A consumer brand wants a remote-controlled toy robot for children of six and over, to be made for it under contract. Children want a figure that seems alive. It glides and turns on the spot, shuffles as if walking, raises each arm, opens its visor, talks, dances with lights, and fires soft darts from one forearm. The other arm ends in a fixed claw. Parents want it safe, quick to recharge, and still working after it has been knocked over or a child has forced an arm. It is used indoors on hard floors.

The brand's charging lead has a USB Micro-B plug (6.85 × 1.8 mm, 5 V). The handset must run on two ordinary AA cells (14.5 × 50.5 mm at most).

The maker is a toy moulder with its own hand-assembly line. Every sliding core in a mould must be justified, and the line works with screwdrivers, hand presses and cement, without alignment gauges.

| Need | Target or limit |
|---|---|
| Volume | 60,000 sets a year |
| Cost, ex works | €20 a set |
| Height, arms lowered | 330 mm, ±5 |
| Mass of the set | 1.25 kg at most |
| Gliding speed | 0.2 m/s at least |
| Arm lift | 100° at least, within 1 s |
| Darts | five to a load, fired singly, 1 s apart at most |
| Dart safety (EN 71-1) | 57 mm long at least, 0.08 J at most |
| Robot's supply | 3.7 V nominal, 3 W mean in play |
| Play on a charge | 0.6 h |
| Pull on anything that hangs loose | 50 N |
| Handset | 24 commands at least, 170 mm wide at most |
| Control range | 10 m in a room |
| Electrical safety | EN IEC 62115 |

---

**What the brief loads**

I allow 0.94 kg for the robot and 0.15 kg for handset and darts. Three cases size the drives:
- Gliding, with both feet driven.
- Holding the dart arm out level: about 0.12 kg of arm and 6 g of darts.
- A child forcing a joint, or everything stalling at once.

**1. Wheels in the feet, not true steps**

A stepping biped must bring its weight over one foot. Each foot is 78 mm wide and its middle is 47 mm from the body's midline, so the weight would have to move more than 8 mm sideways at every step. That takes extra driven joints in each leg, and the €20 aim rules them out. Instead each foot has one motor. Both together glide, opposed they turn, and pulsed in turn they shuffle.

Three stages of 10 to 36 teeth give 46.7:1. At 8,100 rpm the 26 mm tyres run at 8,100 / 46.7 / 60 × π × 0.026 = 0.24 m/s. Each axle gives about 0.04 N·m, or 0.04 / 0.013 = 3 N at the tread, which is more than the tyres can grip. Hard rollers carry the heel, and skids 2 mm off the floor catch a tip at toe or heel.

**2. Legs that swing without a motor**

Hips and ankles swing ±10°. An acetal link inside each leg makes a parallelogram, which keeps the sole flat. On its own that would let both legs fold the same way under the body, with an upsetting stiffness of about 6.2 N × 0.13 m = 0.8 N·m/rad. A rocker in the pelvis has a ball in a fork of each thigh, so one leg can go back only as the other goes forward. I estimate its stiffness at 33 N·m/rad, still to be tested.

**3. Arms that hold themselves up and give way**

With all its mass at the barrel tips, the dart arm needs 0.126 kg × 9.81 × 0.113 m = 0.14 N·m. Spur gears alone could do this, but would leave it to friction or motor current to keep an arm up. A worm on 18 teeth, then 10 to 36 and 10 to 48, gives 311:1 and 0.15 N·m, and holds with the motor off.

A worm cannot be turned back, so a forced arm would strip teeth. The last gear therefore sits on six 45° ridges under a 27 N spring. At a friction of 0.2 it starts to slip at 27 × 0.006 × 1.5 = 0.24 N·m. The shoulder axis droops 27° and the arm bends 62°, so the lowered forearm hangs almost plumb.

**4. Five fixed barrels and one trip cam**

A turning drum needs only one spring, but must line up with a 4.4 mm bore for every shot. Five fixed bores need no indexing. The child cocks each spring by pushing the dart home, and a catch drops behind the dart's shoulder. A cam pushes one catch out at every 72°, which takes 0.4 s at 30 rpm.

The spring rate is 79,000 × 0.5⁴ / (8 × 4.5³ × 12) = 0.564 N/mm. From 4 to 13.2 mm of compression it stores ½ × 0.564 × (13.2² − 4²) = 45 mJ. The dart with its cup is 72 mm long.

**5. Visor**

A small gear motor turns the visor's axle through 12 to 36 teeth. Its travel is timed between two stops, which saves a sensor.

**6. One cell, one main board**

A 3.7 V, 600 mAh lithium-polymer cell holds 2.2 Wh. Gliding takes 0.3 A a foot and 0.2 A for sound and light, or 0.8 × 3.7 = 3 W. With foot motors limited to 0.74 A and shoulder motors to 0.91 A, everything stalled, the speaker at full swing and 0.25 A for the electronics draw about 4.8 A from a cell good for 6 A.

**7. Infrared instead of radio**

Radio works round furniture, but adds a module and approval in each market. Infrared needs a lamp and a receiver, which suits the cost aim. The receiver looks out through the chest button. The handset is 150 mm wide and has 27 keys in one silicone mat.

**8. Leads outside the arms**

The launcher's wires must pass a shoulder that lifts 120° and an elbow that swivels ±40°. Two 4 mm hoses carry the leads from waist to forearms, outside both joints. A sleeve crimped on each end is shut in behind a collar or a wall, so a tug stays off the plugs.

**Shapes that suit straight-pull moulds**

- Shells are ABS in halves, mostly with 2 mm walls and 1.5° of draft. Necks and flanges are trapped as the halves close, so the line needs no gauges.
- Only the hose collar's bore needs a sliding core: the groove that the torso grips makes the collar part lengthwise, so its bore lies across the pull.
- Gears, catches, rocker and links are acetal, which runs on steel and on itself.
- Visor, barrels and lenses are tinted polycarbonate. The ears are tinted ABS, which bears the axle's knurl.
- For the cost aim, both shoulders use the same gear case, arm halves and gears, and both feet share one gear case. The motor therefore lies inward in the left foot and outward in the right. One cluster gear serves six places.
- Bought parts include motors, worms, cell, speaker, switches, plugs, headless pins and screws. Seventy of the screws are the same 2.3 × 8.

**From the pelvis up**

1. Build the gear cases. Round each foot's, close the shin, then the foot's shell, then the thigh.
2. Press the rocker's pin into the pelvis back, add the rocker, lay in both legs and close the pelvis.
3. Add the chest with its boards, the head, and the armour fronts.
4. Lay in arms, drives and hoses, and plug in every lead while the torso is open.
5. Close the torso back, then the armour backs.
6. Plug in the cell and fit its door.

For service, the cell comes out through a door with two captive screws. The main board is reached by removing the armour backs and then the torso back.

**Check against the brief**

| Target | Verdict |
|---|---|
| 60,000 a year | Not shown: every plastic shell and gear is moulded, with one sliding core in all, but mould cycles and the line's time, with 77 screws a set, have to be worked out |
| €20 | Not costed, which must be done before release; served by six motors, shared gears and cases, infrared |
| Height | Met: 329.5 mm, and 332 mm with the visor up |
| Mass | To be weighed; estimate 1.09 kg |
| 0.2 m/s | Met: 0.24 m/s at rated motor speed |
| Arm lift | Met: 120° in 120 / 155 = 0.77 s at rated load |
| Five darts, singly | Met: 0.4 s apart |
| Dart safety | Met: 72 mm, 45 mJ |
| 3.7 V, 3 W | 3.7 V met; 3 W is an estimate for gliding, to be tested |
| 0.6 h | To be tested; 2.2 / 3 = 0.73 h on rated capacity |
| 50 N pull | To be tested, at the crimps above all |
| Handset | Met: 27 commands, 150 mm; its bay of 50.6 × 30 mm, 14.9 mm deep, takes two AA cells of the largest size |
| 10 m | Not met from behind; to be tested from the front |
| EN IEC 62115 | To be tested; both battery doors have captive screws |
| Turning, shuffling, talking, lights, falls, forced arms | To be tested |
| Quick recharge | Not met: more than two hours |
| Brand's charging lead | Met: the socket's mouth is 7 × 1.9 mm, the plug 6.85 × 1.8 mm |

**Trade-offs, and what stays open**

- The drive tyres are under the toes. With the weight over the ankles they carry 25.5 / 72.5 = 35% of it, so grip in a turn is the first thing to try. If it is too little, the drive axle must move toward the ankle. Carpet is out.
- The clutch's slipping torque varies with friction.
- Many inside corners of the head, torso front, armour, pelvis and limb shells, and of the handset's back, are sharp. They must get the torso back's 0.8 mm radius before the fall tests, which may ask for more.
- Nothing is sealed.

**Deaf from behind, slow to charge**

- Infrared needs a clear view of the robot's chest, so a robot that has turned its back misses its commands. A second receiver must look out at the back, which costs one more opening and lead, and the 10 m has to be tested all round.
- The charger gives 300 mA, so a full charge of 600 mAh takes more than two hours, which is not quick. It must give 500 mA, which takes 600 / 500 = 1.2 h plus the slow last part, provided that the cell's maker allows that rate and the charger's heat is tested.

The model below still has one receiver and the 300 mA charger. Both changes hold up its release.

design.py (build123d, millimetres) builds the pieces and their assembly, and ends with product, the parts list, where each made piece names the folder of its shop programs. Its other words: bodies: what moves as one, the first standing still; joins: how the copies of a body hold; joints: a tree, each at 0 in the pose drawn; stops: copies that meet at the end of a range; loops: pins that close a linkage; couples: gears, screws, belts and cables; followers: pushed along until they touch; rolls: how it runs on the floor; springs: their two ends; cables: drawn only; order: each copy with the way it comes from, and how far; show: about six seconds of the product at work; along: threaded on before the wire is fixed; beside: lies by the product; bends: pressed aside as the other moves; yearly: how many are made in a year; spec: the ratings, loads, sizes and flows of such a product; drives: what moves each axis; tools: tool points with their payload. Part 1 of 4:

FILE: design.py
"""Remote-controlled toy robot, 330 mm high, with its infrared handset and five darts."""

import math
from bisect import bisect
from functools import cache
from itertools import accumulate

from build123d import *


# Every shell is drawn with its parting on XY and its pull along Z. Trunk, head and arms have X across, Y up and Z forward;
# legs and feet have X backward, Y up and Z outward. Right-hand shells are mirror images of the left-hand ones.
# A skin's row is (y, x0, x1, height on the +Z side, height on the -Z side, fullness).

WALL, CASE_WALL, RIB, RELIEF = 2.0, 1.4, 1.2, 0.7
DRAFT, BOSS_DRAFT, BORE_DRAFT, SHUT_DRAFT = 1.5, 0.7, 0.6, 3
COVE, CASE_COVE, ROOT_COVE = 0.8, 0.7, 0.4  # radii in the inside corners of shells and of gear cases, and at the roots of ribs
GAP = 0.1  # round trapped necks and flanges
GATE_ROOM = 0.6  # in front of a neighbour's gate
PLAY, CLOSE_PLAY = 0.25, 0.15  # of moulded pivots, and of fits that locate, keep gears in mesh or the robot upright, on the diameter
GRIP, SLIP = 0.05, 0.05  # interference of pressed pins and pegs, and play of trapped ones, on the diameter

# Tapping screws 2.3 x 8; a boss ends in a spigot that locates the other half
SCREW_D, PILOT_D, CLEAR_D, WELL_D, BOSS_D, WELL_BOSS_D = 2.3, 1.9, 2.6, 5.0, 4.8, 7.4
SEAT, SPIGOT = 2.4, 1.0
# The battery doors' screws are captive, as EN IEC 62115 asks: a washer under the door holds each by its neck
DOOR_T, DOOR_SCREW_L, DOOR_NECK, RETAINER = 1.6, 12, (1.6, 7.2), (4, 0.4)

ANKLE_Y, KNEE_AT, HIP_Y = 36, (1, 108), 166
FOOT_X, THIGH_X = 47, 42  # parting planes of foot and shin, and of the thigh, from the middle
LEG_SWING = 10
SHOULDER_AT, SHOULDER_DROOP = (76, 253), 27
BEND_X, BEND_R, ELBOW_BEND = 24.4, 13.2, 62  # the upper arm's bend, in the shoulder's frame
LEFT_LIFT, RIGHT_LIFT, ARM_LIFT = 22, 102, 120
ELBOW_SET, ELBOW_SWIVEL = -8, 40
EAR_Y, VISOR_LIFT = 295.5, 60

# Torso
TORSO = [(200.1, -30, 30, 29, 22, 2.3), (212, -36, 36, 33, 25, 2.4), (227, -42, 42, 37, 28, 2.6), (242, -42.5, 42.5, 39, 30, 2.9),
         (255, -42.5, 42.5, 39, 30, 3), (264, -42, 42, 35.5, 28, 3), (271, -39, 39, 31, 25, 2.7), (277.5, -30, 30, 23, 19, 2.4)]
PECS = {212: 0.5, 227: 2, 242: 3, 255: 2, 264: 1.5, 271: 0.5}  # how far the breast stands proud of the bed of the chest panel, at these rows
FLARE_Y, FLARE_END = 263, 44
FLARE = [(18, 11), (26, 16.5), (35, 23), (FLARE_END, 29.5)]  # (x, radius) of the shoulder root
ROOT_R, ROOT_FLANGE_R = 24, 26.5  # the neck and flange that the armour closes round
ROOT_KEY = [(42, FLARE_Y + 22.4), (47.2, FLARE_Y + 22.4), (47.2, FLARE_Y + 26.2), (42, FLARE_Y + 26.2)]
ABDOMEN = [(13, 196), (50, 196), (50, 238), (39, 232), (35, 225), (27, 219), (16, 213), (13, 208)]
PANEL = [(5.5, 221), (6, 229), (11, 235), (13, 243), (11, 251), (11.5, 256), (24, 266), (31, 271.5), (31, 290), (25, 290), (23, 275.5), (15, 273), (7, 268)]
PANEL_PEGS, PEG_D = [(0, 225), (-12, 263), (12, 263)], 2.4
PEG_FLOAT, PEG_SLOTS = 0.6, (90, 0, 0)  # the lower peg's slot centres the panel, and the upper two set its height
DIMPLES = [((23, 259), 3.4), ((27.5, 262), 4), ((32, 265.5), 4.6)]
BUTTON_AT, BUTTON_D, BUTTON_Z, BUTTON_FREE, BUTTON_TRAVEL = (0, 242), 18, 34.5, 0.2, 0.3
HOSE_D, HOSE_PINCH, CORE_D, CELL_CORE_D, PORT_AT, PORT_DROOP = 4, 0.4, 0.9, 1.3, (34.3, 210), 27
HOSE_STOP, COLLAR_FOOT = (7, 4), -3.6  # the sleeve that is crimped on each end of a hose, and the face that it pulls against
STOP_BACK = COLLAR_FOOT - GAP - HOSE_STOP[1]
HOSE_LOOPS = {1: [(56, -2, 190), (84, 2, 146), (124, 0, 130), (159, -12, 165)], -1: [(-63, -3, 189), (-125, -19, 152), (-174, -30, 164), (-181, -27, 200)]}  # how they hang
TORSO_SCREWS = [(21, 207.3), (-21, 207.3), (34.5, 245), (-34.5, 245), (32.5, 271), (-32.5, 271)]
PACK, PACK_Z = [(8, 203.5), (27, 222), (27, 246), (35, 251), (35, 261), (27, 266), (27, 272), (23, 275.3)], 33  # back pack
CELL, CELL_PLUG = (43, 25, 8), (22, 5.2, 11.9)  # pouch cell 802540 with its protection board, and a mated MR30 pair
CELL_BAY, CELL_Y, CELL_OFF, CELL_PAD = (46, 32.4, 9), 255.1, 3.4, (30, 18, 1.5)
CELL_PLUG_Y, TROUGH, TROUGH_DEEP = 241.7, (-22, 12, 5.6), 12.4  # the plug stands on edge in a trough beside the cell
DOOR_SCREWS = [(28.6, CELL_Y + 2), (-28.6, CELL_Y + 2)]
SPEAKER_AT, SPEAKER_D, SPEAKER_T = (0, 222), 29, 8
SWITCH_AT, SWITCH, KNOB, KNOB_THROW = (-19.7, 230), (6.7, 12.7, 6.4), (3, 3.9, 5), 2.2  # slide switch SS-12D10
SOCKET_AT, SOCKET, CHARGE_LAMP_AT, CHARGE_LAMP_Z = (20.3, 231.5), (4, 9, 5), (19.3, 223), PACK_Z - 4.2
CLAMP, CLAMP_Y, CLAMP_Z = (46, 7.2), 233.4, PACK_Z - WALL - SPEAKER_T  # the bar behind switch, socket and speaker
CLAMP_SCREWS = [(12.8, CLAMP_Y), (-12.8, CLAMP_Y)]
MAIN_BOARD, MAIN_AT, MAIN_Z = (60, 52), (0, 241), 13
MAIN_HOLES = [(26, -20), (-26, -20), (26, 22), (-26, 22)]
CHEST_BOARD, CHEST_Z, CHEST_HOLES = (38, 22), 28, [(15.5, 0), (-15.5, 0)]
BOARD_T = 1.6
NECK, WAIST = (8, 6.5), (14, 9)  # half width and half depth of the trapped necks

# Head
HELMET_R, HELMET_HALF, HELMET_FOOT = 30.5, 24, 277.6
JAW = [(HELMET_FOOT, -21, 21, 31, 22, 2.3), (281, -24, 24, 34.5, 24, 2.3), (285, -25, 25, 35.5, 26, 2.3)]
CHIN, CHIN_GAP = [(4.5, 278.2), (6, 288.5)], [(15, 284), (11, 288.55)]  # the chin, and the notch by which the visor rests on it
NAPE, NAPE_Z = [(6, 297), (6, 309.8)], 33
FACE, WINDOW, EYE_Z = [(10, 290), (15, 297), (15, 307), (9, 314)], [(12.5, 296), (12.5, 307)], 12  # the eyes behind the visor
EYE_BOARD, EYE_AT, EYE_HOLES = [(13, -13), (13, 8), (8, 13)], (0, 301.5), [(0, -9.5), (0, 9.5)]
HELMET_SCREWS = [(0, 318.3), (-9, 285), (9, 285)]
VISOR_R, VISOR_HALF, VISOR_WALL, VISOR_DROP, VISOR_PULL = 35.2, 27, 1.4, 2.5, 40
VISOR_BAND, VISOR_EDGE, VISOR_BACK = 14, 285.3, 93
EAR_D, EAR_X, EAR_KEY = 21, 27.8, (5, 6.5)
VISOR_GEAR_X, VISOR_MOTOR_X, STRAP_SCREWS = 14, 9, [(0, EAR_Y - 9.6), (0, EAR_Y + 9.6)]

# Shoulder armour: circles (x, y, droop, radius), and the two plates over its crown
ARMOUR = [(FLARE_END + GAP, FLARE_Y, 0, 29.5), (46.5, 263, 2, 33), (51, 263.3, 5, 36), (58, 263.5, 10, 37.6), (67, 263, 16, 37.6), (74, 261, 22, 35), (77.3, 257.5, 26, 29.5), (77.8, 252.5, 27, 22.5)]
ARMOUR_PLATES = [([(59, 275), (66, 273), (75, 274), (78, 280), (84, 288), (97, 291), (97, 312), (65, 312), (61, 294), (59, 284)], 1.0),
                 ([(60.5, 276.5), (65, 276), (72, 284), (76, 293), (88, 299), (88, 310), (67, 310), (62.5, 294), (60.5, 284)], 2.0)]
ARMOUR_SCREWS = [(77.5, 291), (56.5, 236.5)]
COLLAR_R, TUBE_R = 19.5, 12.5
FLANGE_FLAT = 9.2  # the ends of this flat on the upper arm's flange meet the armour's stop
ARM_PEGS = [(9, 7), (27, -1)]
HUB_HEX = 7

# Gears, module 0.5
MODULE, PINION, WHEEL, WORM_WHEEL, OUTPUT = 0.5, 10, 36, 18, 48
SHIFT, BACKLASH = 0.3, 0.1
WHEEL_B, PINION_B, GEAR_B, CLUTCH_B, PIN_D = 2, 4.5, 4, 3.6, 2
WORM_D, WORM_L = 6, 9  # pitch diameter and length
VISOR_PINION = 12
STAGE, VISOR_STAGE = MODULE * (PINION + WHEEL) / 2, MODULE * (VISOR_PINION + WHEEL) / 2
MOTOR, MOTOR_FLATS, MOTOR_L = 20, 15, 25  # size 130
GEARMOTOR = (12, 10, 24)  # size N20

# Shoulder gear case: X fore and aft, Y up, Z along the shoulder's axis
SHOULDER_CASE = [(-16, -17.5), (16, -17.5), (26, -4), (26, 10), (22.3, 29.6), (-22.3, 29.6), (-26, 10), (-26, -4)]
SHOULDER_CASE_Z, CASE_OUT, CASE_IN, CASE_DEEP = -16.6, 12.4, 8.2, 11.7
WORM_WHEEL_AT, WORM_Y, MOTOR_FACE_X = (-14, 13), 20.5, -6.5
SHOULDER_CASE_SCREWS = [(-13.2, -11.6), (19, 4)]
LEAF_AT, CAM_R, CAM_RISE = (9.6, -13.2), 8, 1.2
HUB_Z, HUB_JOURNAL, HUB_SPIGOT, CAP_JOURNAL = 8.3, 10, (4.4, 1.6), 7.6  # the output runs on two journals, one in each half of the case
OUTPUT_STAGE = MODULE * (PINION + OUTPUT) / 2 - 0.1  # the load opens it by the bearings' play, to a contact ratio of 1.2
LEAD_WINDOW_AT, LEAD_WINDOW = (12, -7), (5.4, 10.6)  # passes a four-way plug

# Forearms: Y runs from the elbow toward the hand; (along, radius)
CUFF_Y, MUZZLE_Y = 68, 90
ELBOW_NECK, ELBOW_LUG = [(0, 14.4), (4, 15)], 3
LEFT_FOREARM = [(4.3, 19.5), (10, 21), (10.3, 24.2), (26, 27.5), (44, 29), (60, 29), (CUFF_Y, 27.3)]
RIGHT_FOREARM = [(4.3, 21.5), (11, 24.5), (11.3, 26), (28, 29), (48, 30), (68, 29.3), (74, 25.5), (MUZZLE_Y, 24)]
SIDE_BOSS_Y, SIDE_BOSS_D, SIDE_BOSS_X, STOP_SEAT_X = 41, 21, 32.5, 29.6
PANEL_LINE = [(9, 12), (8, 34), (-11.5, 40), (-13.5, 65)]
KEEL = [([(16, 12.5), (16, 42), (11, 67)], 0.5), ([(8, 13.5), (11, 40), (9, 47), (8, 65)], 1.2)]  # the two plates under the launcher, and their rise
STEP_KEY = (5, 1.4)  # width and rise of the four keys on the step at the elbow
LEFT_SCREWS, RIGHT_SCREWS = [(17, 22), (-17, 22), (20.5, 58), (-20.5, 58)], [(12.5, 17), (-12.5, 17), (18.8, 83), (-18.8, 83)]
FIN, FIN_HALF = [(19, 24), (21, 28.5), (29, 29.5), (30, 32), (46, 33), (55, 39), (58, 39), (79, 30.5), (85, 24)], 8
WRIST, CUFF_L, CUFF_R, CUFF_LAMP_X = (8, 6), 13, 27.8, 15
CUFF_GATE_X = -15  # under the palm
PALM_Y = CUFF_Y + CUFF_L
PALM = [(16, PALM_Y + 0.1), (-20, PALM_Y + 0.1), (-24, 88), (-24.5, 103), (-12, 105), (-8, 99), (-1, 92), (16, 92)]
FINGERS = [([(-23, 100), (-23.5, 108), (-20.5, 116), (-9, 115), (-8, 108), (-11, 100)], 12.2), ([(-20.5, 113), (-15, 122.5), (-6, 127.5), (0, 121), (-9, 112)], 11),
           ([(-8, 126.5), (8, 127), (10, 122.5), (8, 121.5), (-3, 120)], 9.5)]
CLAW_PLATES = [([(-18.5, 83), (-5.5, 83), (-11, 95), (-21.5, 98), (-21.5, 88.5)], 13), ([(-21.4, 105.5), (-21.8, 108), (-19.4, 114), (-16.5, 113.6), (-18, 105.5)], 12.2)]  # raised on palm and finger
KNUCKLES, CLAW_SCREWS = [((-14, 98), 10, 13.5), ((-12.5, 111), 6.4, 12.2), ((10, 86.5), 7, 13.5)], [(-14, 98), (-2, 86.4)]
THUMB, THUMB_HALF = [(5, 83.3), (13.7, 83.3), (13.7, 89.8), (13, 89.8), (13, 93), (19, 100), (22, 106), (18, 113), (11, 115), (6, 111), (9, 102), (6.5, 93), (6.5, 89.8), (5, 89.8)], 6.5
GEARMOTOR_Y, COUNTER_AT = 42, (13.5, 45)  # the launcher's motor and its shot counter
SIGHT, SIGHT_Y = (11, 19), 68.3

# Launcher: Z along the barrels from the catch guide but for the muzzle
BORES, BORE_R, BORE_D, BARREL_D = 5, 10, 4.4, 7.8
GUIDE_Y, GUIDE_T, GUIDE_FLOOR, GUIDE_POCKET_R, STACK_R, CAM_ROOM = 69.5, 3.8, 1.2, 16.8, 20.5, 11.8
CATCH, CATCH_T, CATCH_NOSE = [(3.8, 0), (6.6, 3.7), (12, 3.7), (12, 4.4), (13.2, 4.4)], 2.4, 0.8  # half of a catch, from the launcher's axis outward
CATCH_HOLE, CATCH_OFF, CATCH_STROKE, CATCH_PLAY = 5, 1.4, 1.8, 0.15
TRIP = [(2, 1.3), (3.4, 1.9), (4.6, 1.2), (5.7, 0)]  # half of the cam's lobe, which moves a catch 1.5
BARREL_END, RING_L, SPRING_BORE, SPRING_ROOM, COCKING = 120, 16, 5.4, 21, 10
STACK_SCREWS, STACK_DOWELS, DOWEL_L = [36, 180, 324], [108, 252], 6.5
DART_D, DART_NECK, DART_L, DART_OVERTRAVEL, CUP_GRIP = 4, 2.6, 68, 0.7, 5

# Pelvis and hips
BELT = [(183, -35, 35, 32.8, 27.5, 2.5), (188, -37, 37, 35, 29, 2.5), (193, -36.5, 36.5, 35, 28.5, 2.5), (200, -34.5, 34.5, 33.5, 27, 2.5)]
BELT_BEYOND = (205, -33, 33, 32.5, 26, 2.5)  # the run of its sunk upper band
GROIN = [(147, -12, 12, 16, 14, 2.6), (150, -18, 18, 24, 19, 2.8), (156, -21.5, 21.5, 29, 23, 3.2), (166, -22, 22, 31, 25, 3.6), (178, -22, 22, 31, 25, 3.6), (190, -22, 22, 30, 24, 3.6)]
COD = [(150, -4, 4, 25, 25, 3), (153, -8, 8, 31, 31, 3), (159, -11.5, 11.5, 35, 35, 3.5), (170, -13.5, 13.5, 36, 36, 3.5), (186, -14, 14, 34, 34, 3.5)]
BUCKLE, BUCKLE_BOSS = [(2, 182), (8, 191), (8, 197), (5, 199)], [(0, 184), (5.4, 191.8), (5.4, 196.6)]
BELT_PLATES, BELT_PLATE_Y = [(38, 0, 11.5, 4), (36.7, 11, 22, 19)], (185, 193.2)  # on its sides: half width, from and to how far from the seam, and lean
PELVIS_SCREWS = [(27, 191.5), (-27, 191.5), (10, 154), (-10, 154)]
PIVOT_D, PIVOT_HEAD, UPPER_PIN_L, LOWER_PIN_L = 4, (7, 1.5), 40, 20
HIP_PIN_D, HIP_PIN_L, HIP_SEAT, HIP_RIB, PIN_HEAD_X = 5, 56, (4, 9), 2.2, PIVOT_HEAD[1] + 0.15
LINK_OFF, LINK_Z, LINK_W, LINK_EYE = (-12, -7), 6.7, 8, 7  # the parallel link, from hip and ankle
ROCKER_AT, ROCKER_ARM, ROCKER_BALL, ROCKER_Y = (14, HIP_Y + 8), 25.5, 5, HIP_Y + 10  # its balls, behind and over the hips, and its pivot
ROCKER, ROCKER_T, ROCKER_HUB, ROCKER_PIN = [(4, -6), (20, -3.6), (23.5, -3.5), (ROCKER_ARM, -3.5), (ROCKER_ARM, -0.5), (23.5, -0.5), (20, 1.3), (4, 4.2)], 4, 13.8, (3, 30)
ROCKER_PIN_END = 22.5  # how far behind the seam its pin is pressed home
FORK = [(8.2, 169.4), (17.2, 169.4), (17.2, 176.9), (15.2, 178.5), (8.2, 178.5)]  # the thigh's block for a ball
THIGH_LEAD_AT, THIGH_LEAD = (-1.5, HIP_Y + 8.3), (7, 5.4)  # the window that passes the foot's two-way plug

# Legs
THIGH = [(118, -39, 11, 20, 20, 2.9), (124, -38.5, 12, 20.5, 20.5, 2.9), (136, -35, 15, 21, 20.5, 2.9), (149, -29.5, 19, 21, 19.5, 2.9), (163, -22.5, 21, 20, 19, 3),
         (173, -16, 20, 19, 19, 3.2), (178.5, -10, 16, 15, 17, 3), (181, -5, 11, 11, 14, 2.8)]
THIGH_FLAT, THIGH_LEDGE = 16, 145  # the flat that faces the pelvis, and the height at which it slopes out again
THIGH_SCREWS = [(-20, 141), (0, 153)]  # under the cover
COVER, COVER_T = [(-6, 174), (-12, 167), (-24, 144), (-23, 134), (-11, 128), (1, 134), (8, 160), (7, 173)], 3
COVER_PANEL = [(-4, 168), (-18, 143), (-17, 136), (-10, 130.5), (-3, 135), (3, 160), (2, 168)]  # sunk inside its rim
COVER_SCREW, COVER_SEAT, COVER_PEG = (-9, 135), 22.3, (-7, 159)
SHIN = [(32.5, -38, 32, 28, 28, 3), (38, -39, 33, 29, 29, 3.2), (45, -38, 33, 29, 29, 3), (53, -34, 33, 28, 29, 2.6), (63, -31, 31, 26, 28, 2.4), (78, -33, 22, 21, 25, 2.4),
        (92, -37, 12, 16, 23, 2.4), (102, -41, 9, 15.5, 24, 2.6), (108, -39, 9, 14.5, 23, 2.6)]
KNEE_BLOCK, KNEE_HALF, KNEE_R, KNEE_OUT = (-31, 2), 14, 13, 26
KNEE_RELIEF = 17  # the thigh's floor is open so wide over the knee's boss, and ends in lands of 1
ANKLE_R, ANKLE_HALF, ANKLE_GROOVE = 21, 37, 1.2
SHIN_LUGS, LUG_HALF = [(-35.5, 54.3), (27, 62)], (12, 9)
LUG_BLOCKS = [[(-41.5, 48.3), (-41.5, 55.5), (-38, 60.3), (-24, 61), (-24, 48.3)], [(22, 55), (22, 69), (29, 68), (33, 63), (33, 55)]]
FOOT = [(3, -77, 46, 38, 38, 2.5), (9, -79.5, 46.5, 39, 39, 2.5), (18, -80.5, 46, 39, 39, 2.45), (28, -79, 44, 36.5, 36.5, 2.4), (37, -74.5, 39, 31.5, 31.5, 2.4),
        (44, -66.5, 32, 25, 25, 2.5), (49, -56.5, 24, 18.5, 18.5, 2.6), (52, -45, 16, 12.5, 12.5, 2.7)]
FOOT_CREST = 4
FOOT_MOUTH = [(-46.5, 60), (-46.5, 46), (-41, 41.5), (-32, 38), (-28, 29), (-14, 22), (14, 22), (26, 29), (34.5, 32), (34.5, 60)]
FOOT_BAND = [(-63, 58), (-57, 45), (-53, 37), (-47, 27), (-38, 23), (-32, 17), (-28, 10), (-5, 8.5), (52, 8.5), (52, 58)]
TOE_GROOVES = [((-71.9, 38.5), (-77.4, 28), 4.4, 8), ((-66.9, 37.5), (-72.9, 26), 5.6, 15.5)]  # ends, width, and how far from the seam each begins
FOOT_SCREWS, WHEEL_WINDOW = [(-68, 13), (37, 26.5)], 25.6
SKIDS, SKID = (-72, 41), [(1, 2), (3.8, 3.6)]  # ramped pads under toe and heel, against tipping

# Foot drive
WHEEL_D, RIM_D, TYRE_STRETCH, WHEEL_Z, AXLE_L = 26, 22, 0.6, (15, 22), 44
DRIVE_AXLE, IDLE_AXLE, FOOT_MOTOR_AT = (-47, WHEEL_D / 2), (25.5, WHEEL_D / 2), (-25, 17)
ROLLER_BEVEL = 1.5  # on a roller's outer edge, where the heel's wall curves in
SECOND_GEAR_RISE = 40  # seen from the axle; its wheel clears the motor's pinion by 1.2
GEAR_BOSS_D = (4.2, 3.8)  # for the pins of the first and the second gear; the tips of the other two wheels pass the second's
FOOT_CASE = [(-52, 1.8), (-42, 1.8), (-36, 5.6), (31.5, 5.6), (31.5, 17), (12, 29), (6, 43), (-6, 43), (-14, 39.5), (-33, 39.5), (-42, 34.5), (-56, 34.5), (-58.6, 20), (-58.6, 7)]
FOOT_CASE_HALF = 6.4
FOOT_CASE_SCREWS, FOOT_PEGS = [(-49, 30), (8, 21)], [(-55, 28), (-3, 10.5)]

# Handset: X across, Y up, Z toward the thumbs. Its width of 150 suits a child's hands
HANDSET = [(31.5, 84), (34, 85.5), (58.5, 85.5), (68, 71.5), (65, 57), (75, 12), (66.5, 0), (41, 0), (35, 5)][::-1]
HANDSET_FRONT, HANDSET_BACK = 9, 18.6
HANDSET_SCREWS = [(58.5, 72), (-58.5, 72), (64.5, 12.5), (-64.5, 12.5)]
CORNER_LINE = [(44, -1), (47.5, 3.7), (64.5, 3.7), (67, 6.2), (71, 2.5)]  # the groove round each lower corner
FACIA = [(53, 15), (59.5, 24.5), (51, 73), (47, 76)]
PAD_AT, PAD_TOP, PAD_SIDE = (33, 58.5), [(7, 6.8), (13, 11.5), (11, 14)], [(5, 8.2), (9.5, 13.8), (7, 16.8)]
KEY, KEY_ROWS = (14, 5.8), [(38.6, (9, 33)), (30, (24.8, 41)), (21.6, (8.2, 24.7, 41))]
MIDDLE_KEYS = [[(10, 59.8), (12, 62), (9, 67)], [(0, 48), (9.6, 51.5), (9.6, 57)], [(7.5, 27), (9.6, 31), (8, 33)]]
MAT_T, MAT_WEB, WEB_SPAN, KEY_TRAVEL = 1.3, 0.5, 0.7, 0.4
MAT_Z, FACIA_PEGS, PILOT_LAMP, IR_LAMP_Y = 3.1, [(16, 45.5), (-16, 45.5)], (0, 71.5), 77.7
BAY, BAY_Y, HANDSET_DOOR_SCREWS = (55.4, 30), 27, [(34, 27), (-34, 27)]  # for two AA cells, over the contacts' slots
HANDSET_DOOR, DOOR_CUP, BAY_TOP = (78, 34), (7.4, 2), HANDSET_BACK - DOOR_T  # the door lies flush, and its screws are sunk
CONTACT_W, CONTACT_PIP, CONTACT_SLOT, CONTACT_LIP, CONTACT_TAG = 11, 1.4, 1, 1.4, 3
AA_D, AA_L = 14.3, 50.3
HANDSET_AT, HANDSET_TURN, DARTS_AT, DART_PITCH = (-172, -150), 46, (-235, -138), 13  # on the floor

# Springs: outside diameter, wire, fitted length
CLUTCH_SPRING, DART_SPRING, CATCH_SPRING = (8.6, 1, 7.6), (5, 0.5, SPRING_ROOM - 2), (2.3, 0.22, 5)
CLUTCH_SPRING_FREE, DART_SPRING_FREE, CATCH_SPRING_FREE = 10.6, 23, 9

# Where leads are soldered or plugged to the small boards
CHEST_PADS, EYE_PADS, IR_LAMP_PADS, HANDSET_PLUG_AT = (9, 7.5), (-7.8, -9.5), 68, (-47, 40)

# Plugs on the main board. A series is (pitch, body past the end pins, its two faces, socket's height, height with the plug); a plug is (kind, place, turn).
SERIES = {"PH": (2, 1.95, (-2.8, 1.7), 6, 8), "VH": (3.96, 1.95, (-4.8, 3.7), 10.9, 16.5)}
PLUG_KINDS = {"Power": ("VH", 3), "Two-way": ("PH", 2), "Four-way": ("PH", 4), "Five-way": ("PH", 5), "Six-way": ("PH", 6)}
PLUGS = {"cell": ("Power", (24, -8), 90), "right hose": ("Five-way", (7, -22), 0), "right foot": ("Two-way", (-3.5, -22), 0), "left foot": ("Two-way", (-11, -22), 0),
         "left hose": ("Two-way", (-18.5, -22), 0), "switch": ("Two-way", (18, -22), 0), "right shoulder": ("Four-way", (26, 10), 90), "speaker": ("Two-way", (-26.5, 10), 90),
         "left shoulder": ("Four-way", (-26.5, -4), 90), "charge": ("Four-way", (15.5, 22.5), 0), "head": ("Five-way", (2, 22.5), 0), "chest": ("Six-way", (-14, 22.5), 0)}


# ---------------------------------------------------------------- shapes that many pieces use

def tan(degrees):
    return math.tan(math.radians(degrees))


def polar(radius, degrees, centre=(0, 0)):
    return centre[0] + radius * math.cos(math.radians(degrees)), centre[1] + radius * math.sin(math.radians(degrees))


def both(points):
    """Points and their images across the Y axis."""
    return [(s * p[0], *p[1:]) for p in points for s in (1, -1)]


def symmetric(points):
    """A closed outline from its +X half."""
    return [*points, *[(-x, y) for x, y in points[::-1] if x]]


def about_x(points):
    """A closed outline from its +Y half."""
    return [*points, *[(x, -y) for x, y in points[::-1] if y]]


def flip(shape, side=-1):
    return shape.mirror(Plane.XY) if side < 0 else shape


def union(first, *others):
    return first.fuse(*others) if others else first


def block(x0, x1, y0, y1, z0, z1):
    return Solid.make_box(x1 - x0, y1 - y0, z1 - z0, Plane((x0, y0, z0)))


def post(at, d, z0, z1, draft=0.0):
    """A round post or hole along Z, d across at z0, narrowing toward z1 by the draft."""
    plane = Plane((at[0], at[1], z0), x_dir=(1, 0, 0), z_dir=(0, 0, z1 - z0))
    high = abs(z1 - z0)
    return Solid.make_cone(d / 2, d / 2 - high * tan(draft), high, plane) if draft else Solid.make_cylinder(d / 2, high, plane)


def rod(a, b, d):
    return Solid.make_cylinder(d / 2, (Vector(b) - Vector(a)).length, Plane(a, z_dir=Vector(b) - Vector(a)))


def grown(points, by):
    """A polygon with every side moved outward."""
    way = by * math.copysign(1, sum(a[0] * b[1] - a[1] * b[0] for a, b in zip(points, [*points[1:], points[0]])))
    normals = [Vector(b[1] - a[1], a[0] - b[0]).normalized() for a, b in zip(points, [*points[1:], points[0]])]
    return [tuple(Vector(p) + (m + n) * (way / (1 + m.dot(n))))[:2] for p, m, n in zip(points, [normals[-1], *normals], normals)]


def outline(points, z=0.0, radius=0.0):
    wire = Wire.make_polygon([(x, y, z) for x, y in points])
    return Face(wire).fillet_2d(radius, wire.vertices()).outer_wire() if radius else wire


def prism(points, z0, z1, draft=1.0, radius=0.0, grow=0.0):
    """A polygon at z0 carried to z1, narrowing by the draft; grow moves its sides outward first."""
    less = abs(z1 - z0) * tan(draft)
    if not draft:
        return Solid.extrude(Face(outline(grown(points, grow), z0, radius and max(radius + grow, 0.3))), (0, 0, z1 - z0))
    return Solid.make_loft([outline(grown(points, by), z, radius and max(radius + by, 0.3)) for by, z in ((grow, z0), (grow - less, z1))], ruled=True)


def oblong(x0, x1, y0, y1):
    return [(x0, y0), (x1, y0), (x1, y1), (x0, y1)]


def turned(profile, axis="Z", arc=360):
    """A solid of revolution from (along, radius) points; 180 degrees gives its half above XY. A list among the points is a smooth run."""
    spot = {"X": lambda a, r: Vector(a, r, 0), "Y": lambda a, r: Vector(-r, a, 0), "Z": lambda a, r: Vector(r, 0, a)}[axis]
    runs = [[spot(*p) for p in item] if isinstance(item, list) else [spot(*item)] for item in profile]
    edges = [Edge.make_spline(run) for run in runs if len(run) > 1]
    edges += [Edge.make_line(a[-1], b[0]) for a, b in zip(runs, [*runs[1:], runs[0]]) if (a[-1] - b[0]).length > 1e-6]
    return Solid.revolve(Face(Wire(edges)), arc, getattr(Axis, axis))


def above(shape, z=0.0):
    return shape.split(Plane.XY.offset(z), Keep.TOP)


def between(shape, axis, a, b, draft=DRAFT):
    """What lies between two planes across X or Y, which both lean inward by the draft; None leaves that end alone."""
    unit = getattr(Axis, axis).direction
    for at, way in ((a, 1), (b, -1)):
        if at is not None:
            shape = shape.split(Plane(unit * at, z_dir=unit * way - Vector(0, 0, tan(draft))), Keep.TOP)
    return shape


def rounded(form, radius, where=lambda edge: True):
    """A half form with its sharp outer edges above the parting rounded. Those of a shell's room are the inside corners of the shell."""
    form, normals = form.solid(), {}
    for face in form.faces():
        for edge in face.edges().filter_by(lambda edge: edge.center().Z > GAP and where(edge)):
            normals.setdefault(edge, []).append(face.normal_at(edge @ 0.5))
    return form.fillet(radius, [edge for edge, (a, *b) in normals.items() if b and a.get_angle(b[0]) > 30 and not form.is_inside(edge @ 0.5 + (a - b[0]) * 0.05)])


def coved_post(at, d, z0, z1, radius):
    """A post that stands on z0 with a radius at its root."""
    way, r = math.copysign(1, z1 - z0), d / 2
    cove = [polar(radius, 180 + 45 * k, (radius, radius)) for k in range(3)]
    return turned([(z0, 0), [(z0 + way * up, r + out) for out, up in cove[::-1]], (z1, r - abs(z1 - z0) * tan(BORE_DRAFT)), (z1, 0)]).moved(Pos(*at))


def half_round(r, a, b, axis="X"):
    return turned([(a, 0), (a, r), (b, r), (b, 0)], axis, 180)


def even(rows, step):
    """Rows at even steps, on curves that pass through the given ones and never overshoot them."""
    steps = [math.hypot(b[0] - a[0], max(abs(v - u) for u, v in zip(a[1:4], b[1:4]))) for a, b in zip(rows, rows[1:])]
    rates = [[(v - u) / h for u, v in zip(a, b)] for a, b, h in zip(rows, rows[1:], steps)]
    slopes = [rates[0], *([2 * p * q / (p + q) if p * q > 0 else 0 for p, q in zip(a, b)] for a, b in zip(rates, rates[1:])), rates[-1]]
    out, count = [], max(round(sum(steps) / step), 4) + 1
    for i in range(count):
        s, k = i * sum(steps) / (count - 1), 0
        while k < len(steps) - 1 and s > steps[k]:
            s, k = s - steps[k], k + 1
        t, h = s / steps[k], steps[k]
        out.append([(1 + 2 * t) * (1 - t) ** 2 * a + t * (1 - t) ** 2 * h * p + t * t * (3 - 2 * t) * b + t * t * (t - 1) * h * q
                    for a, b, p, q in zip(rows[k], rows[k + 1], slopes[k], slopes[k + 1])])
    return out


def arch(x0, x1, high, n, crest):
    """Thirteen evenly spaced (x, z) of a half section that rises from 1 under the parting. n: 2 an ellipse, 3 full."""
    fine = []
    for k in range(241):
        c, s = math.cos(k * math.pi / 240), abs(math.sin(k * math.pi / 240)) ** (2 / n) if 0 < k < 240 else 0
        half = x1 - crest if c > 0 else crest - x0
        fine.append(Vector(crest + (half - min(tan(DRAFT) * high, half / 2) * s) * math.copysign(abs(c) ** (2 / n), c), (high + 1) * s - 1))
    run = [0, *accumulate((b - a).length for a, b in zip(fine, fine[1:]))]
    spots = [(bisect(run, s := run[-1] * k / 12) - 1, s) for k in range(1, 12)]
    return [fine[0], *(fine[i] + (fine[i + 1] - fine[i]) * ((s - run[i]) / (run[i + 1] - run[i])) for i, s in spots), fine[-1]]


def hood(arc, origin, across, up):
    """A closed section in the plane that across and up span: a spline through the arc's points, and its base."""
    points, pace = [origin + across * p.X + up * p.Y for p in arc], (arc[1] - arc[0]).length
    ways = [(up * way - across * tan(DRAFT)) * pace for way in (1, -1)]
    return Wire([Edge.make_spline(points, ways, parameters=list(range(len(points))), scale=False), Edge.make_line(points[-1], points[0])])


def body(rows, side=1, inset=0.0, crest=None, step=7):
    """The half above XY of a smooth solid lofted along Y, with the heights of that side. inset gives the same form so much further in.
    Both end faces lean by the draft."""
    rows = even([(y, x0, x1, high if side > 0 else low, n) for y, x0, x1, high, low, n in rows], step)
    sections = []
    for k, (y, x0, x1, high, n) in enumerate(rows):
        a, b = rows[max(k - 1, 0)], rows[min(k + 1, len(rows) - 1)]
        run = b[0] - a[0]
        slant = [math.atan2(way * (b[i] - a[i]), run) for i, way in ((1, -1), (2, 1), (3, 1))]
        mean = sum(slant) / 3
        along = inset * math.sin(mean) * 0.9
        by = [inset * min((1 - math.sin(mean) * math.sin(t)) / math.cos(t), 1.6) for t in slant]
        x0, x1, high, y = x0 + by[0], x1 - by[1], high - by[2], y + along
        lean = tan(DRAFT) * (1 - 2 * k / (len(rows) - 1))
        points = arch(x0, x1, high, n, (x0 + x1) / 2 if crest is None else crest)
        sections.append(hood(points, Vector(0, y), Vector(1, 0), Vector(0, lean, 1)))
    solid = above(Solid.make_loft(sections))
    return between(solid, "Y", rows[0][0] + inset, rows[-1][0] - inset) if inset > 0 else solid


def fan(rows, inset=0.0):
    """The half above XY of a loft through circles (x, y, droop, radius) whose planes fan out."""
    rows = even(rows, 5)
    rims = [[Vector(*polar(way * r, 90 - droop, (x, y))) for x, y, droop, r in rows] for way in (1, -1)]
    sections = []
    for k in range(len(rows)):
        ahead = [(rim[min(k + 1, len(rows) - 1)] - rim[max(k - 1, 0)]).normalized() for rim in rims]
        top, bottom = (rim[k] + Vector(t.Y, -t.X) * way * inset for rim, t, way in zip(rims, ahead, (1, -1)))
        lean = Vector(*polar(tan(DRAFT) * (1 - 2 * k / (len(rows) - 1)), -rows[k][2]))
        half = (top - bottom).length / 2
        sections.append(hood(arch(-half, half, half, 2, 0), (top + bottom) / 2, (top - bottom).normalized(), lean + Vector(0, 0, 1)))
    return above(Solid.make_loft(sections))


def spheroid(radius, half, arc=180):
    """A flattened ball about the X axis."""
    quarter = Edge.make_ellipse(half, radius, start_angle=0, end_angle=180)
    return Solid.revolve(Face(Wire([quarter, Edge.make_line(quarter @ 1, quarter @ 0)])), arc, Axis.X)


def along_x(points, x0, x1):
    """A side outline of (y, z) points carried along X."""
    return Solid.extrude(Face(Wire.make_polygon([(x0, y, z) for y, z in points])), (x1 - x0, 0, 0))


def stripe(a, b, wide):
    """The outline of a strip from a to b."""
    side = Vector(b[1] - a[1], a[0] - b[0]).normalized() * (wide / 2)
    return [tuple(Vector(p) + side * way)[:2] for p, way in ((a, 1), (b, 1), (b, -1), (a, -1))]


def ribbon(points, wide):
    """The outline of a strip along a line of points."""
    normals = [Vector(b[1] - a[1], a[0] - b[0]).normalized() for a, b in zip(points, points[1:])]
    sides = [(m + n) * (wide / 2 / (1 + m.dot(n))) for m, n in zip([normals[0], *normals], [*normals, normals[-1]])]
    return [tuple(Vector(p) + side * way)[:2] for way in (1, -1) for p, side in list(zip(points, sides))[::way]]


def around(at, x, y):
    """The outline of an oblong x by y about a point."""
    return oblong(at[0] - x / 2, at[0] + x / 2, at[1] - y / 2, at[1] + y / 2)


def shifted(points, by):
    return [(x + by[0], y + by[1]) for x, y in points]


def rib(a, b, z0=0.0, thick=RIB):
    """A rib under a shell's roof, from a to b, whose free edge is at z0."""
    return prism(stripe(a, b, thick), z0, 45, -BORE_DRAFT)


def pillar(at, z0=0.0, d=BOSS_D):
    """A boss under a shell's roof, whose free end is at z0."""
    return post(at, d, z0, 50, -BOSS_DRAFT)


def well(at, grow=0.0):
    """The well that a screw's head sinks into."""
    return post(at, WELL_D + 2 * grow, SEAT - grow, 50, -BOSS_DRAFT)


def roof(room, at, radius=PILOT_D / 2):
    """How high a hole of that radius may rise in a boss and stay under the wall."""
    spots = [polar(radius, a, at) for a in range(0, 360, 90)]
    return min(max(p.Z for p, _ in room.find_intersection_points(Axis((*spot, 0), (0, 0, 1)))) for spot in spots)


def trapped_neck(size, y0, y1):
    """Half of a neck that passes another shell's wall between y0 and y1, and the flange behind that wall."""
    way, (x, z) = math.copysign(1, y1 - y0), size
    neck = prism(oblong(-x, x, *sorted((y0 - way * 1.5, y1 + way))), 0, z, SHUT_DRAFT)
    return [neck, prism(oblong(-x - WALL, x + WALL, *sorted((y1, y1 + way * WALL))), 0, z + WALL, DRAFT)]


def neck_notch(size, y0, y1, grow):
    """The notch in a wall for such a neck; with a negative grow, the neck's own bore."""
    return prism(oblong(-size[0] - grow, size[0] + grow, y0, y1), 0, size[1] + grow, SHUT_DRAFT)


def mesh_at(a, b, from_a, from_b):
    """Where a gear stands that is so far from a and from b, on the left of the line from a to b."""
    span = math.dist(a, b)
    return polar(from_a, bearing(a, b) + math.degrees(math.acos((from_a ** 2 + span ** 2 - from_b ** 2) / (2 * from_a * span))), a)


def bearing(a, b):
    return math.degrees(math.atan2(b[1] - a[1], b[0] - a[0]))


def in_mesh(a, teeth_a, turn_a, b, teeth_b):
    """The turn of the gear at b that meshes with the gear at a."""
    line = bearing(a, b)
    return line + 180 + 180 / teeth_b + (line - turn_a) * teeth_a / teeth_b


def gear_face(teeth, shift):
    """Involute teeth of 20 degrees, with a tooth on +X."""
    pitch = MODULE * teeth / 2
    base, root, tip = pitch * math.cos(math.radians(20)), pitch - MODULE * (1.25 - shift), pitch + MODULE * (0.9 + shift)
    involute = lambda r: math.sqrt((r / base) ** 2 - 1) - math.acos(base / r)
    half = lambda r: math.degrees((MODULE * (math.pi / 2 + 2 * shift * tan(20)) - BACKLASH / 2) / (2 * pitch) + involute(pitch) - involute(max(r, base)))
    radii = [root, (root + tip) / 2, tip]
    edges = []
    for turn in (k * 360 / teeth for k in range(teeth)):
        up, down = ([polar(r, turn + way * half(r)) for r in radii[::-way]] for way in (-1, 1))
        edges += [Edge.make_three_point_arc(*up), Edge.make_line(up[-1], down[0]), Edge.make_three_point_arc(*down),
                  Edge.make_line(down[-1], polar(root, turn + 360 / teeth - half(root)))]
    return Face(Wire(edges))


# ---------------------------------------------------------------- features, for use inside BuildPart

def cut(*shapes):
    add(shapes, mode=Mode.SUBTRACT)


def teeth(count, shift, z0, z1):
    extrude(gear_face(count, shift).moved(Pos(0, 0, z0)), z1 - z0, dir=(0, 0, 1))


def bore(at, d, z0, z1, draft=BORE_DRAFT, lead=0.3):
    """A cored hole, d across behind its lead-in at z0."""
    way = math.copysign(1, z1 - z0)
    cut(turned([(z0, 0), (z0, d / 2 + lead), (z0 + way * lead, d / 2), (z1, d / 2 - abs(z1 - z0) * tan(draft)), (z1, 0)]).moved(Pos(*at)))


def peg_slot(at, turn, z0, z1):
    """A slot that holds a peg one way, and lets it float the other."""
    with BuildSketch(Plane.XY.offset(z0), mode=Mode.PRIVATE) as plan:
        with Locations(at):
            SlotCenterToCenter(PEG_FLOAT, PEG_D + SLIP, rotation=turn)
    extrude(plan.sketch, z1 - z0, mode=Mode.SUBTRACT)


def door_seat(at, z):
    """The hole for a captive screw under a door that lies on z: room for the washer, a clear way for the thread, and the pilot."""
    bore(at, PILOT_D, z + DOOR_T - DOOR_NECK[1] + 0.3, z + DOOR_T - DOOR_SCREW_L - 0.6)
    cut(post(at, PILOT_D + 0.6, z + DOOR_T - DOOR_NECK[1] + 0.3, z, -BORE_DRAFT), post(at, RETAINER[0] + 0.4, z - RETAINER[1] - 0.1, z))


def door_boss(points, z):
    return prism(points, z + DOOR_T - DOOR_SCREW_L - 1.8, 45, -1)


def hollow(room, side, screws=(), ribs=(), posts=()):
    """Takes the room out of a half shell, less its ribs. The +1 half gets screw bosses with spigots, the -1 half their wells.
    posts: (place, z) of further bosses with a pilot hole."""
    bosses = [pillar(at, 0, BOSS_D if side > 0 else WELL_BOSS_D) for at in screws] + [pillar(at, z) for at, z in posts]
    cut(room.cut(*bosses, *ribs) if bosses or ribs else room)
    if screws and side > 0:
        add([post(at, BOSS_D, 0, -SPIGOT, 8) for at in screws])
    elif screws:
        cut(*[well(at) for at in screws], *[turned([(0, 0), (0, BOSS_D / 2 + 0.15), (SPIGOT, BOSS_D / 2 - 0.05), (SPIGOT, CLEAR_D / 2), (SEAT + 1, CLEAR_D / 2), (SEAT + 1, 0)]).moved(Pos(*at)) for at in screws])
    for at, z in [(at, -SPIGOT) for at in screws if side > 0] + list(posts):
        bore(at, PILOT_D, z, min(roof(room, at), z + 17))


# ---------------------------------------------------------------- torso

@cache
def torso_form(side, inset=0.0, breast=True):
    """Chest and shoulder roots; without the breast, the bed that the chest panel lies on."""
    rows = [(y, x0, x1, front + breast * PECS.get(y, 0), back, n) for y, x0, x1, front, back, n in TORSO]
    run = [(x + inset * 0.55, r - inset * 0.85) for x, r in FLARE]
    flare = turned([(run[0][0], 0), [*run, (FLARE_END + 4, run[-1][1] + 2.8 - inset * 0.4)], (FLARE_END + 4, 0)], "X", 180)
    flare = between(flare, "X", None, FLARE_END - inset).moved(Pos(0, FLARE_Y))
    return union(body(rows, side, inset, step=7.1), flare, flare.mirror(Plane.YZ))


def back_pack(inset=0.0):
    return prism(symmetric(PACK), 8, PACK_Z - inset, 3, 4, -inset)


def cell_pocket(grow=0.0):
    bay = prism(around((0, CELL_Y), *CELL_BAY[:2]), PACK_Z - CELL_BAY[2] - grow, PACK_Z + 1, -1, 1, grow)
    return union(bay if grow else rounded(bay, COVE, lambda edge: edge.center().Z < PACK_Z), plug_trough(TROUGH[1], PACK_Z - TROUGH_DEEP - grow, grow))


def plug_trough(end, z, grow=0.0):
    return prism(oblong(TROUGH[0], end, CELL_PLUG_Y - TROUGH[2] / 2 + 0.1, CELL_PLUG_Y + TROUGH[2] / 2), z, PACK_Z - CELL_BAY[2] + 0.5, -BORE_DRAFT, 0, grow)


def torso_room(side, inset=WALL):
    room = torso_form(side, inset)
    if side > 0:
        return room.cut(prism(symmetric(PANEL[:8]), 12, 46, -1, 0, inset).cut(torso_form(1, inset + 0.2, False)))
    return union(room, back_pack(inset)).cut(cell_pocket(inset * 0.8))


def port_frame():
    return Pos(*PORT_AT) * Rot(0, 0, -PORT_DROOP)


def notched_rib(x, y0, y1, d):
    """A rib across the X axis, with half a hole round it."""
    return rib((x, y0), (x, y1)).cut(half_round(d / 2, x - 2, x + 2))


def stop_ribs():
    """One rib cradles each hose's stop, and one stands behind it, notched for the cores."""
    left = [r.moved(port_frame()) for r in (notched_rib(COLLAR_FOOT - 1.3, -5.5, 5.5, HOSE_STOP[0] + GAP), notched_rib(STOP_BACK - GAP - RIB / 2, -8.4, 0.3, HOSE_D))]
    return [*left, *[r.mirror(Plane.YZ) for r in left]]


def torso_notches():
    """The openings along the seam: neck, waist, shoulder roots and hose ports."""
    sides = [between(half_round(ROOT_R - WALL, 39.5, 53), "X", None, 52, SHUT_DRAFT).moved(Pos(0, FLARE_Y)),
             half_round(3.6, -3.5, 3).moved(port_frame())]
    return [neck_notch(NECK, 274, 281, GAP), neck_notch(WAIST, 197, 204, GAP), *sides, *[s.mirror(Plane.YZ) for s in sides]]


def torso_shell(side):
    """What front and back have alike: the skin with its sunk abdomen, and the necks for the armour."""
    add(torso_form(side))
    sunk = [prism([(way * x, y) for x, y in ABDOMEN], -1, 45, -1, 2) for way in (1, -1)]
    if side > 0:
        sunk += [post(at, d, 15, 45, -1) for at, d in DIMPLES]
        for valley in (prism(symmetric(PANEL), -1, 45, -0.5, 1.5, -0.1), prism(symmetric(PANEL[:7]), 37.5, 43.5, -30, 0, -0.3)):
            cut(valley.cut(torso_form(1, RELIEF, False)))
    cut(Compound(sunk).cut(torso_form(side, RELIEF)))
    groove = FLARE_END + WALL + 2 * GAP
    root = union(half_round(ROOT_R, 41.8, groove + 1), between(half_round(ROOT_FLANGE_R, groove - 1, groove + 4), "X", groove, groove + 2.6))
    root = union(root.moved(Pos(0, FLARE_Y)), prism(ROOT_KEY, 0, 2.5, 3))
    add([root, root.mirror(Plane.YZ)])


def make_torso_front():
    with BuildPart() as part:
        torso_shell(1)
        posts = [(at, MAIN_Z) for at in shifted(MAIN_HOLES, MAIN_AT)] + [(at, CHEST_Z) for at in shifted(CHEST_HOLES, BUTTON_AT)]
        seat = post(BUTTON_AT, BUTTON_D + 3.4, BUTTON_Z, 45, -1)
        hollow(torso_room(1), 1, TORSO_SCREWS, [seat, *stop_ribs()], posts)
        cut(*torso_notches(), post(BUTTON_AT, BUTTON_D + PLAY, BUTTON_Z - 1, 45))
        for at, turn in zip(PANEL_PEGS, PEG_SLOTS):
            peg_slot(at, turn, 28, 45)
    return part.part


def make_torso_back():
    inside, fittings = PACK_Z - WALL, ((SWITCH_AT, SWITCH), (SOCKET_AT, SOCKET))
    with BuildPart() as part:
        torso_shell(-1)
        add(back_pack())
        seats = [post(SPEAKER_AT, SPEAKER_D + 2.6, inside - 3, 45, -1), pillar(CHARGE_LAMP_AT, CHARGE_LAMP_Z, 5.4),
                 *[prism(around(at, x, y), inside - 3, 45, -1, grow=1.3) for at, (x, y, _) in fittings]]
        room = rounded(torso_room(-1), COVE, lambda edge: edge.center().Z > inside - GAP or edge.length > 50)  # in the pack, and at waist, neck and shoulder roots
        hollow(room, -1, TORSO_SCREWS, [*seats, *stop_ribs(), *[door_boss(around(at, 10, 4.8), PACK_Z) for at in DOOR_SCREWS]], [(at, CLAMP_Z) for at in CLAMP_SCREWS])
        cut(cell_pocket(), *torso_notches(), post(SPEAKER_AT, SPEAKER_D + 0.1, inside, inside - 4), *[prism(around(at, x, y), inside, inside - 4, 0, grow=0.05) for at, (x, y, _) in fittings])
        grille = [SPEAKER_AT, *[polar(r, 360 * k / n, SPEAKER_AT) for r, n in ((4.5, 6), (9, 12)) for k in range(n)]]
        cut(*[post(at, 2, inside - 1, 45) for at in grille], *[prism(around(at, x, y), inside - 1, 45, 0) for at, x, y in ((SWITCH_AT, KNOB[0] + 0.6, KNOB[1] + KNOB_THROW + 0.8), (SOCKET_AT, 3, 8))])
        cut(plug_trough(TROUGH[0] + CELL_PLUG[2] + 0.7, PACK_Z - TROUGH_DEEP - WALL), post(CHARGE_LAMP_AT, 3.05, CHARGE_LAMP_Z, 45))  # the window passes the cell plug's socket
        add(prism(around((0.5, CELL_PLUG_Y + TROUGH[2] / 2 + 0.1 + RIB / 2), 26, RIB), PACK_Z - CELL_BAY[2], PACK_Z - 1.5, BORE_DRAFT))  # keeps the plug off the cell
        for at in DOOR_SCREWS:
            door_seat(at, PACK_Z)
    return flip(part.part)

def make_clamp_bar():
    """Screwed behind switch, socket and speaker, it takes the push of the charging plug. z = 0 is its face on the speaker."""
    long, wide = CLAMP
    with BuildPart() as part:
        with BuildSketch() as plan:
            Polygon(*symmetric([(4, SPEAKER_AT[1] - CLAMP_Y - 3), (6, -wide / 2), (long / 2, -wide / 2), (long / 2, wide / 2)]), align=None)
            with Locations(*shifted(CLAMP_SCREWS, (0, -CLAMP_Y))):
                Circle(CLEAR_D / 2, mode=Mode.SUBTRACT)
        extrude(amount=WALL)
        add([prism(around((0, way * (wide - RIB) / 2), long, RIB), WALL, WALL + 4, BORE_DRAFT) for way in (1, -1)])
        add([prism(around((x, -0.9), wide_x, 2), 0, high - SPEAKER_T, 2) for (x, _), (wide_x, _, high) in ((SWITCH_AT, SWITCH), (SOCKET_AT, SOCKET))])
    return part.part


def make_chest_panel():
    with BuildPart() as part:
        add(torso_form(1, -RELIEF, False) & prism(symmetric(PANEL), 2, 45, 0.5, 1.5, -0.3))
        add(turned([(36, 0), (36, 12.2), (40, 12), (41, 11.6), (41, 0)]).moved(Pos(*BUTTON_AT)))
        cut(torso_form(1, RELIEF - GAP, False))
        cut(turned([(30, 0), (30, BUTTON_D / 2 + 0.2), (39.6, BUTTON_D / 2 + 0.2), (41.5, 10.6), (41.5, 0)]).moved(Pos(*BUTTON_AT)))
        add([post(at, PEG_D, (top := roof(torso_form(1, 0, False), at, 0)) - 0.1, top - 4.5) for at in PANEL_PEGS])
    return part.part


def make_chest_button():
    """The lens that the lamp and the infrared receiver look through, and that presses the wake switch; z = 0 is its flange's face."""
    r = BUTTON_D / 2
    with BuildPart() as part:
        add(turned([(0, r + 1.5), (0, r), (5, r - 0.1), [(5, r - 0.1), (7, 5.6), (8, 0)], [(6.6, 0), (5.7, 5), (4.3, r - 1.4)], (-1.2, r - 1.3), (-1.2, r + 1.5)]))
        add(post((0, 0), 2.4, CHEST_Z + 5 + BUTTON_FREE - BUTTON_Z, 7, -0.7))
    return part.part


def make_battery_door():
    with BuildPart() as part:
        add(prism(symmetric([(24.5, -17.4), (24.5, -6), (32, -1.5), (32, 5), (24.5, 9.5), (24.5, 17.4)]), 0, DOOR_T, 10, 1))
        with Locations(*shifted(DOOR_SCREWS, (0, -CELL_Y))):
            Cylinder(CLEAR_D / 2, 6, mode=Mode.SUBTRACT)
        add([prism(around((0, y), 14, 1.2), DOOR_T, DOOR_T + 0.5, 20) for y in (-11, -8.5, -6)])
    return part.part


def make_hose_collar():
    """It is threaded on the hose before the stop and the plug are crimped on. The stop pulls against its foot, and its flange against the torso."""
    lip = (HOSE_D - HOSE_PINCH) / 2
    with BuildPart() as part:
        add(turned([(4, HOSE_D / 2 + 0.1), (3.9, 3.1), (2.9, 3.2), [(2.8, 3.9), (1.9, 5), (0.4, 5.5)], (0.2, 3.5), (-2.1, 3.5), (-2.3, 4.6), (-3.4, 4.6), (COLLAR_FOOT, HOSE_STOP[0] / 2), (COLLAR_FOOT, lip), (-2.8, lip), (-1.8, HOSE_D / 2 + 0.1)], "X"))
    return part.part


# ---------------------------------------------------------------- head

@cache
def helmet_form(side, inset=0.0):
    ball = between(spheroid(HELMET_R - inset, HELMET_HALF - inset).moved(Pos(0, EAR_Y)), "Y", HELMET_FOOT + inset + 1, None)
    nape = [prism(symmetric(NAPE), 10, NAPE_Z - inset, 1, 1, -inset)] if side < 0 else []
    return union(ball, body([(*row[:4], row[4] + 5, row[5]) for row in JAW], side, inset, step=2), *nape)


def helmet_notches():
    return [neck_notch(NECK, 270, 281, -WALL), half_round((PIN_D + PLAY) / 2, -27, 27).moved(Pos(0, EAR_Y))]


def helmet_shell(side):
    add(helmet_form(side))
    add(trapped_neck(NECK, HELMET_FOOT, TORSO[-1][0] - WALL - GAP))


def make_helmet_front():
    with BuildPart() as part:
        helmet_shell(1)
        add(prism(symmetric(CHIN), 24, 37.3, 3, 1))
        cut(prism(symmetric(FACE), 10, 40, -1, 2).cut(spheroid(HELMET_R - RELIEF, HELMET_HALF - RELIEF).moved(Pos(0, EAR_Y))))
        hollow(helmet_form(1, WALL), 1, HELMET_SCREWS, posts=[(at, EYE_Z) for at in shifted(EYE_HOLES, EYE_AT)])
        cut(*helmet_notches(), prism(symmetric(WINDOW), 14, 40, -1, 2))
    return part.part


def make_helmet_back():
    """It cradles the visor's gear motor."""
    wide, high, long = GEARMOTOR
    with BuildPart() as part:
        helmet_shell(-1)
        ribs = [rib((x, EAR_Y - 8), (x, EAR_Y + 8), VISOR_STAGE - 1) for x in (-11, 6)] + [rib((-23, EAR_Y), (VISOR_MOTOR_X + 1.6, EAR_Y), VISOR_STAGE + 2.2)]
        bed = prism(oblong(VISOR_MOTOR_X - long, VISOR_MOTOR_X, EAR_Y - wide / 2, EAR_Y + wide / 2), VISOR_STAGE + high / 2, 0, -1, grow=0.05)
        hollow(helmet_form(-1, WALL), -1, HELMET_SCREWS, [r.cut(bed) for r in ribs], [(at, VISOR_STAGE - high / 2) for at in STRAP_SCREWS])
        cut(*helmet_notches())
    return flip(part.part)


def make_face_lens():
    with BuildPart() as part:
        add(spheroid(HELMET_R + 0.5, HELMET_HALF + 0.5) & prism(shifted(symmetric(FACE), (0, -EAR_Y)), 10, 40, 0.6, 2, -0.15))
        cut(spheroid(HELMET_R - RELIEF + 0.05, HELMET_HALF - RELIEF + 0.05))
    return part.part


def make_motor_strap():
    with BuildPart() as part:
        with BuildSketch():
            SlotCenterToCenter(STRAP_SCREWS[1][1] - STRAP_SCREWS[0][1], 5.6, rotation=90)
            with Locations(*shifted(STRAP_SCREWS, (0, -EAR_Y))):
                Circle(CLEAR_D / 2, mode=Mode.SUBTRACT)
        extrude(amount=1.6)
    return part.part


def visor_ball(inset=0.0):
    return spheroid(VISOR_R - inset, VISOR_HALF - inset).moved(Pos(0, -VISOR_DROP))


def visor_notches():
    """Its lower edge with the notch for the chin, its edge over the crown, and the slots for the ears' keys."""
    upright = Rot(VISOR_PULL, 0, 0) * Pos(0, -EAR_Y, 0)
    low = [block(-40, 40, 255, VISOR_EDGE, -5, 45), prism(symmetric(CHIN_GAP), 20, 45, 0)]
    (z0, y0), (z1, y1) = (polar(r, VISOR_BACK - VISOR_PULL) for r in (11, 45))
    return [*[b.moved(upright) for b in low], along_x([(y0 - 0.3, -1), (y1, -1), (y1, z1), (y0, z0)], -40, 40),
            *[between(prism(around((x, 0), 10, EAR_KEY[0] + 0.1), 0, EAR_KEY[1], BORE_DRAFT), "X", x - 3.6, x + 3.6, SHUT_DRAFT) for x in (-26, 26)]]


def make_visor():
    """Drawn about the ears' axis, with Z along its pull. The ears' rims close over its two half-round lugs."""
    with BuildPart() as part:
        add(visor_ball())
        add(visor_ball(-RELIEF) & prism(around((0, 0), 2 * VISOR_BAND, 90), 0, 40, 1))
        add(between(turned([(-29, 0), (-29, 9), (-22, 13), (22, 13), (29, 9), (29, 0)], "X", 180), "X", GAP - EAR_X, EAR_X - GAP))
        add(between(half_round(EAR_D / 2 - 1.95, -30, 30), "X", -EAR_X - 1.6, EAR_X + 1.6))
        cut(visor_ball(VISOR_WALL))
        cut(*visor_notches())
    return part.part


def make_ear():
    """Z points outward from its inner face. Its key turns the visor."""
    r, (wide, long) = EAR_D / 2, EAR_KEY
    with BuildPart() as part:
        add(turned([(0, r), (3.6, r - 0.2), (4.6, r - 1.2), (4.6, 7.8), (5.8, 7), (5.8, 5.4), (4.9, 4.8), [(4.9, 3.8), (5.7, 2.2), (6, 0)], (3.4, 0), (3.4, r - 2), (0, r - 1.7)]))
        add(prism(oblong(-wide / 2, wide / 2, -wide / 2, long - 0.1), 3.6, -3.5, BORE_DRAFT, grow=0.05))
        bore((0, 0), PIN_D - GRIP, -3.5, 2.8, 0)
        cut(prism(oblong(-1, 1, 2.4, long - 1.6), -3.5, 2.8, 1))
    return part.part


# ---------------------------------------------------------------- shoulders

def shoulder_frame():
    return Pos(*SHOULDER_AT) * Rot(0, 0, -SHOULDER_DROOP)


@cache
def armour_form(inset=0.0):
    form = fan(ARMOUR, inset)
    return between(form, "X", FLARE_END + GAP + inset, None) if inset > 0 else form


def armour_notches():
    return [half_round(ROOT_R + GAP, 40, 47.5).moved(Pos(0, FLARE_Y)), prism(ROOT_KEY, 0, 2.6, 3, grow=GAP), half_round(COLLAR_R + PLAY / 2, -2, 6).moved(shoulder_frame())]


def arm_stop():
    """A wedge in the middle of the lift; one end of the flange's flat meets it at each end of the lift."""
    flat = FLANGE_FLAT + 0.05
    tip = polar((flat - 0.2) / math.cos(math.radians(ARM_LIFT / 2)), ARM_LIFT / 2)
    wedge = prism(oblong(-3.3, 3, flat, flat + 4), 0, 45, -BORE_DRAFT).split(Plane((0, *tip), z_dir=(0, *polar(1, ARM_LIFT))), Keep.TOP)
    return wedge.cut(half_round(COLLAR_R + PLAY, -5, 5))


@cache
def armour_half(side):
    """Half of the left armour. It stands still on the torso, holds the gear case between its ribs and is the upper arm's bearing."""
    out, back = SHOULDER_CASE_Z + CASE_OUT, SHOULDER_CASE_Z - CASE_IN
    case = along_x([(y, x) for x, y in grown(SHOULDER_CASE, 0.05)], back - 9, out)
    ribs = [rib((-18.5, -13), (-18.5, 28), 19).cut(case), rib((back - 3, 3), (-1, 3), 22.8).cut(prism(oblong(back, out, -5, 10), 26.05, 15, -1, grow=0.05))]
    with BuildPart() as part:
        add(armour_form())
        for points, rise in ARMOUR_PLATES:
            add(armour_form(-rise) & prism(points, 0, 42, 1, 2))
        hollow(armour_form(WALL), side, ARMOUR_SCREWS, [r.moved(shoulder_frame()) for r in ribs + ([arm_stop()] if side < 0 else [])])
        cut(*armour_notches())
    return flip(part.part, side)
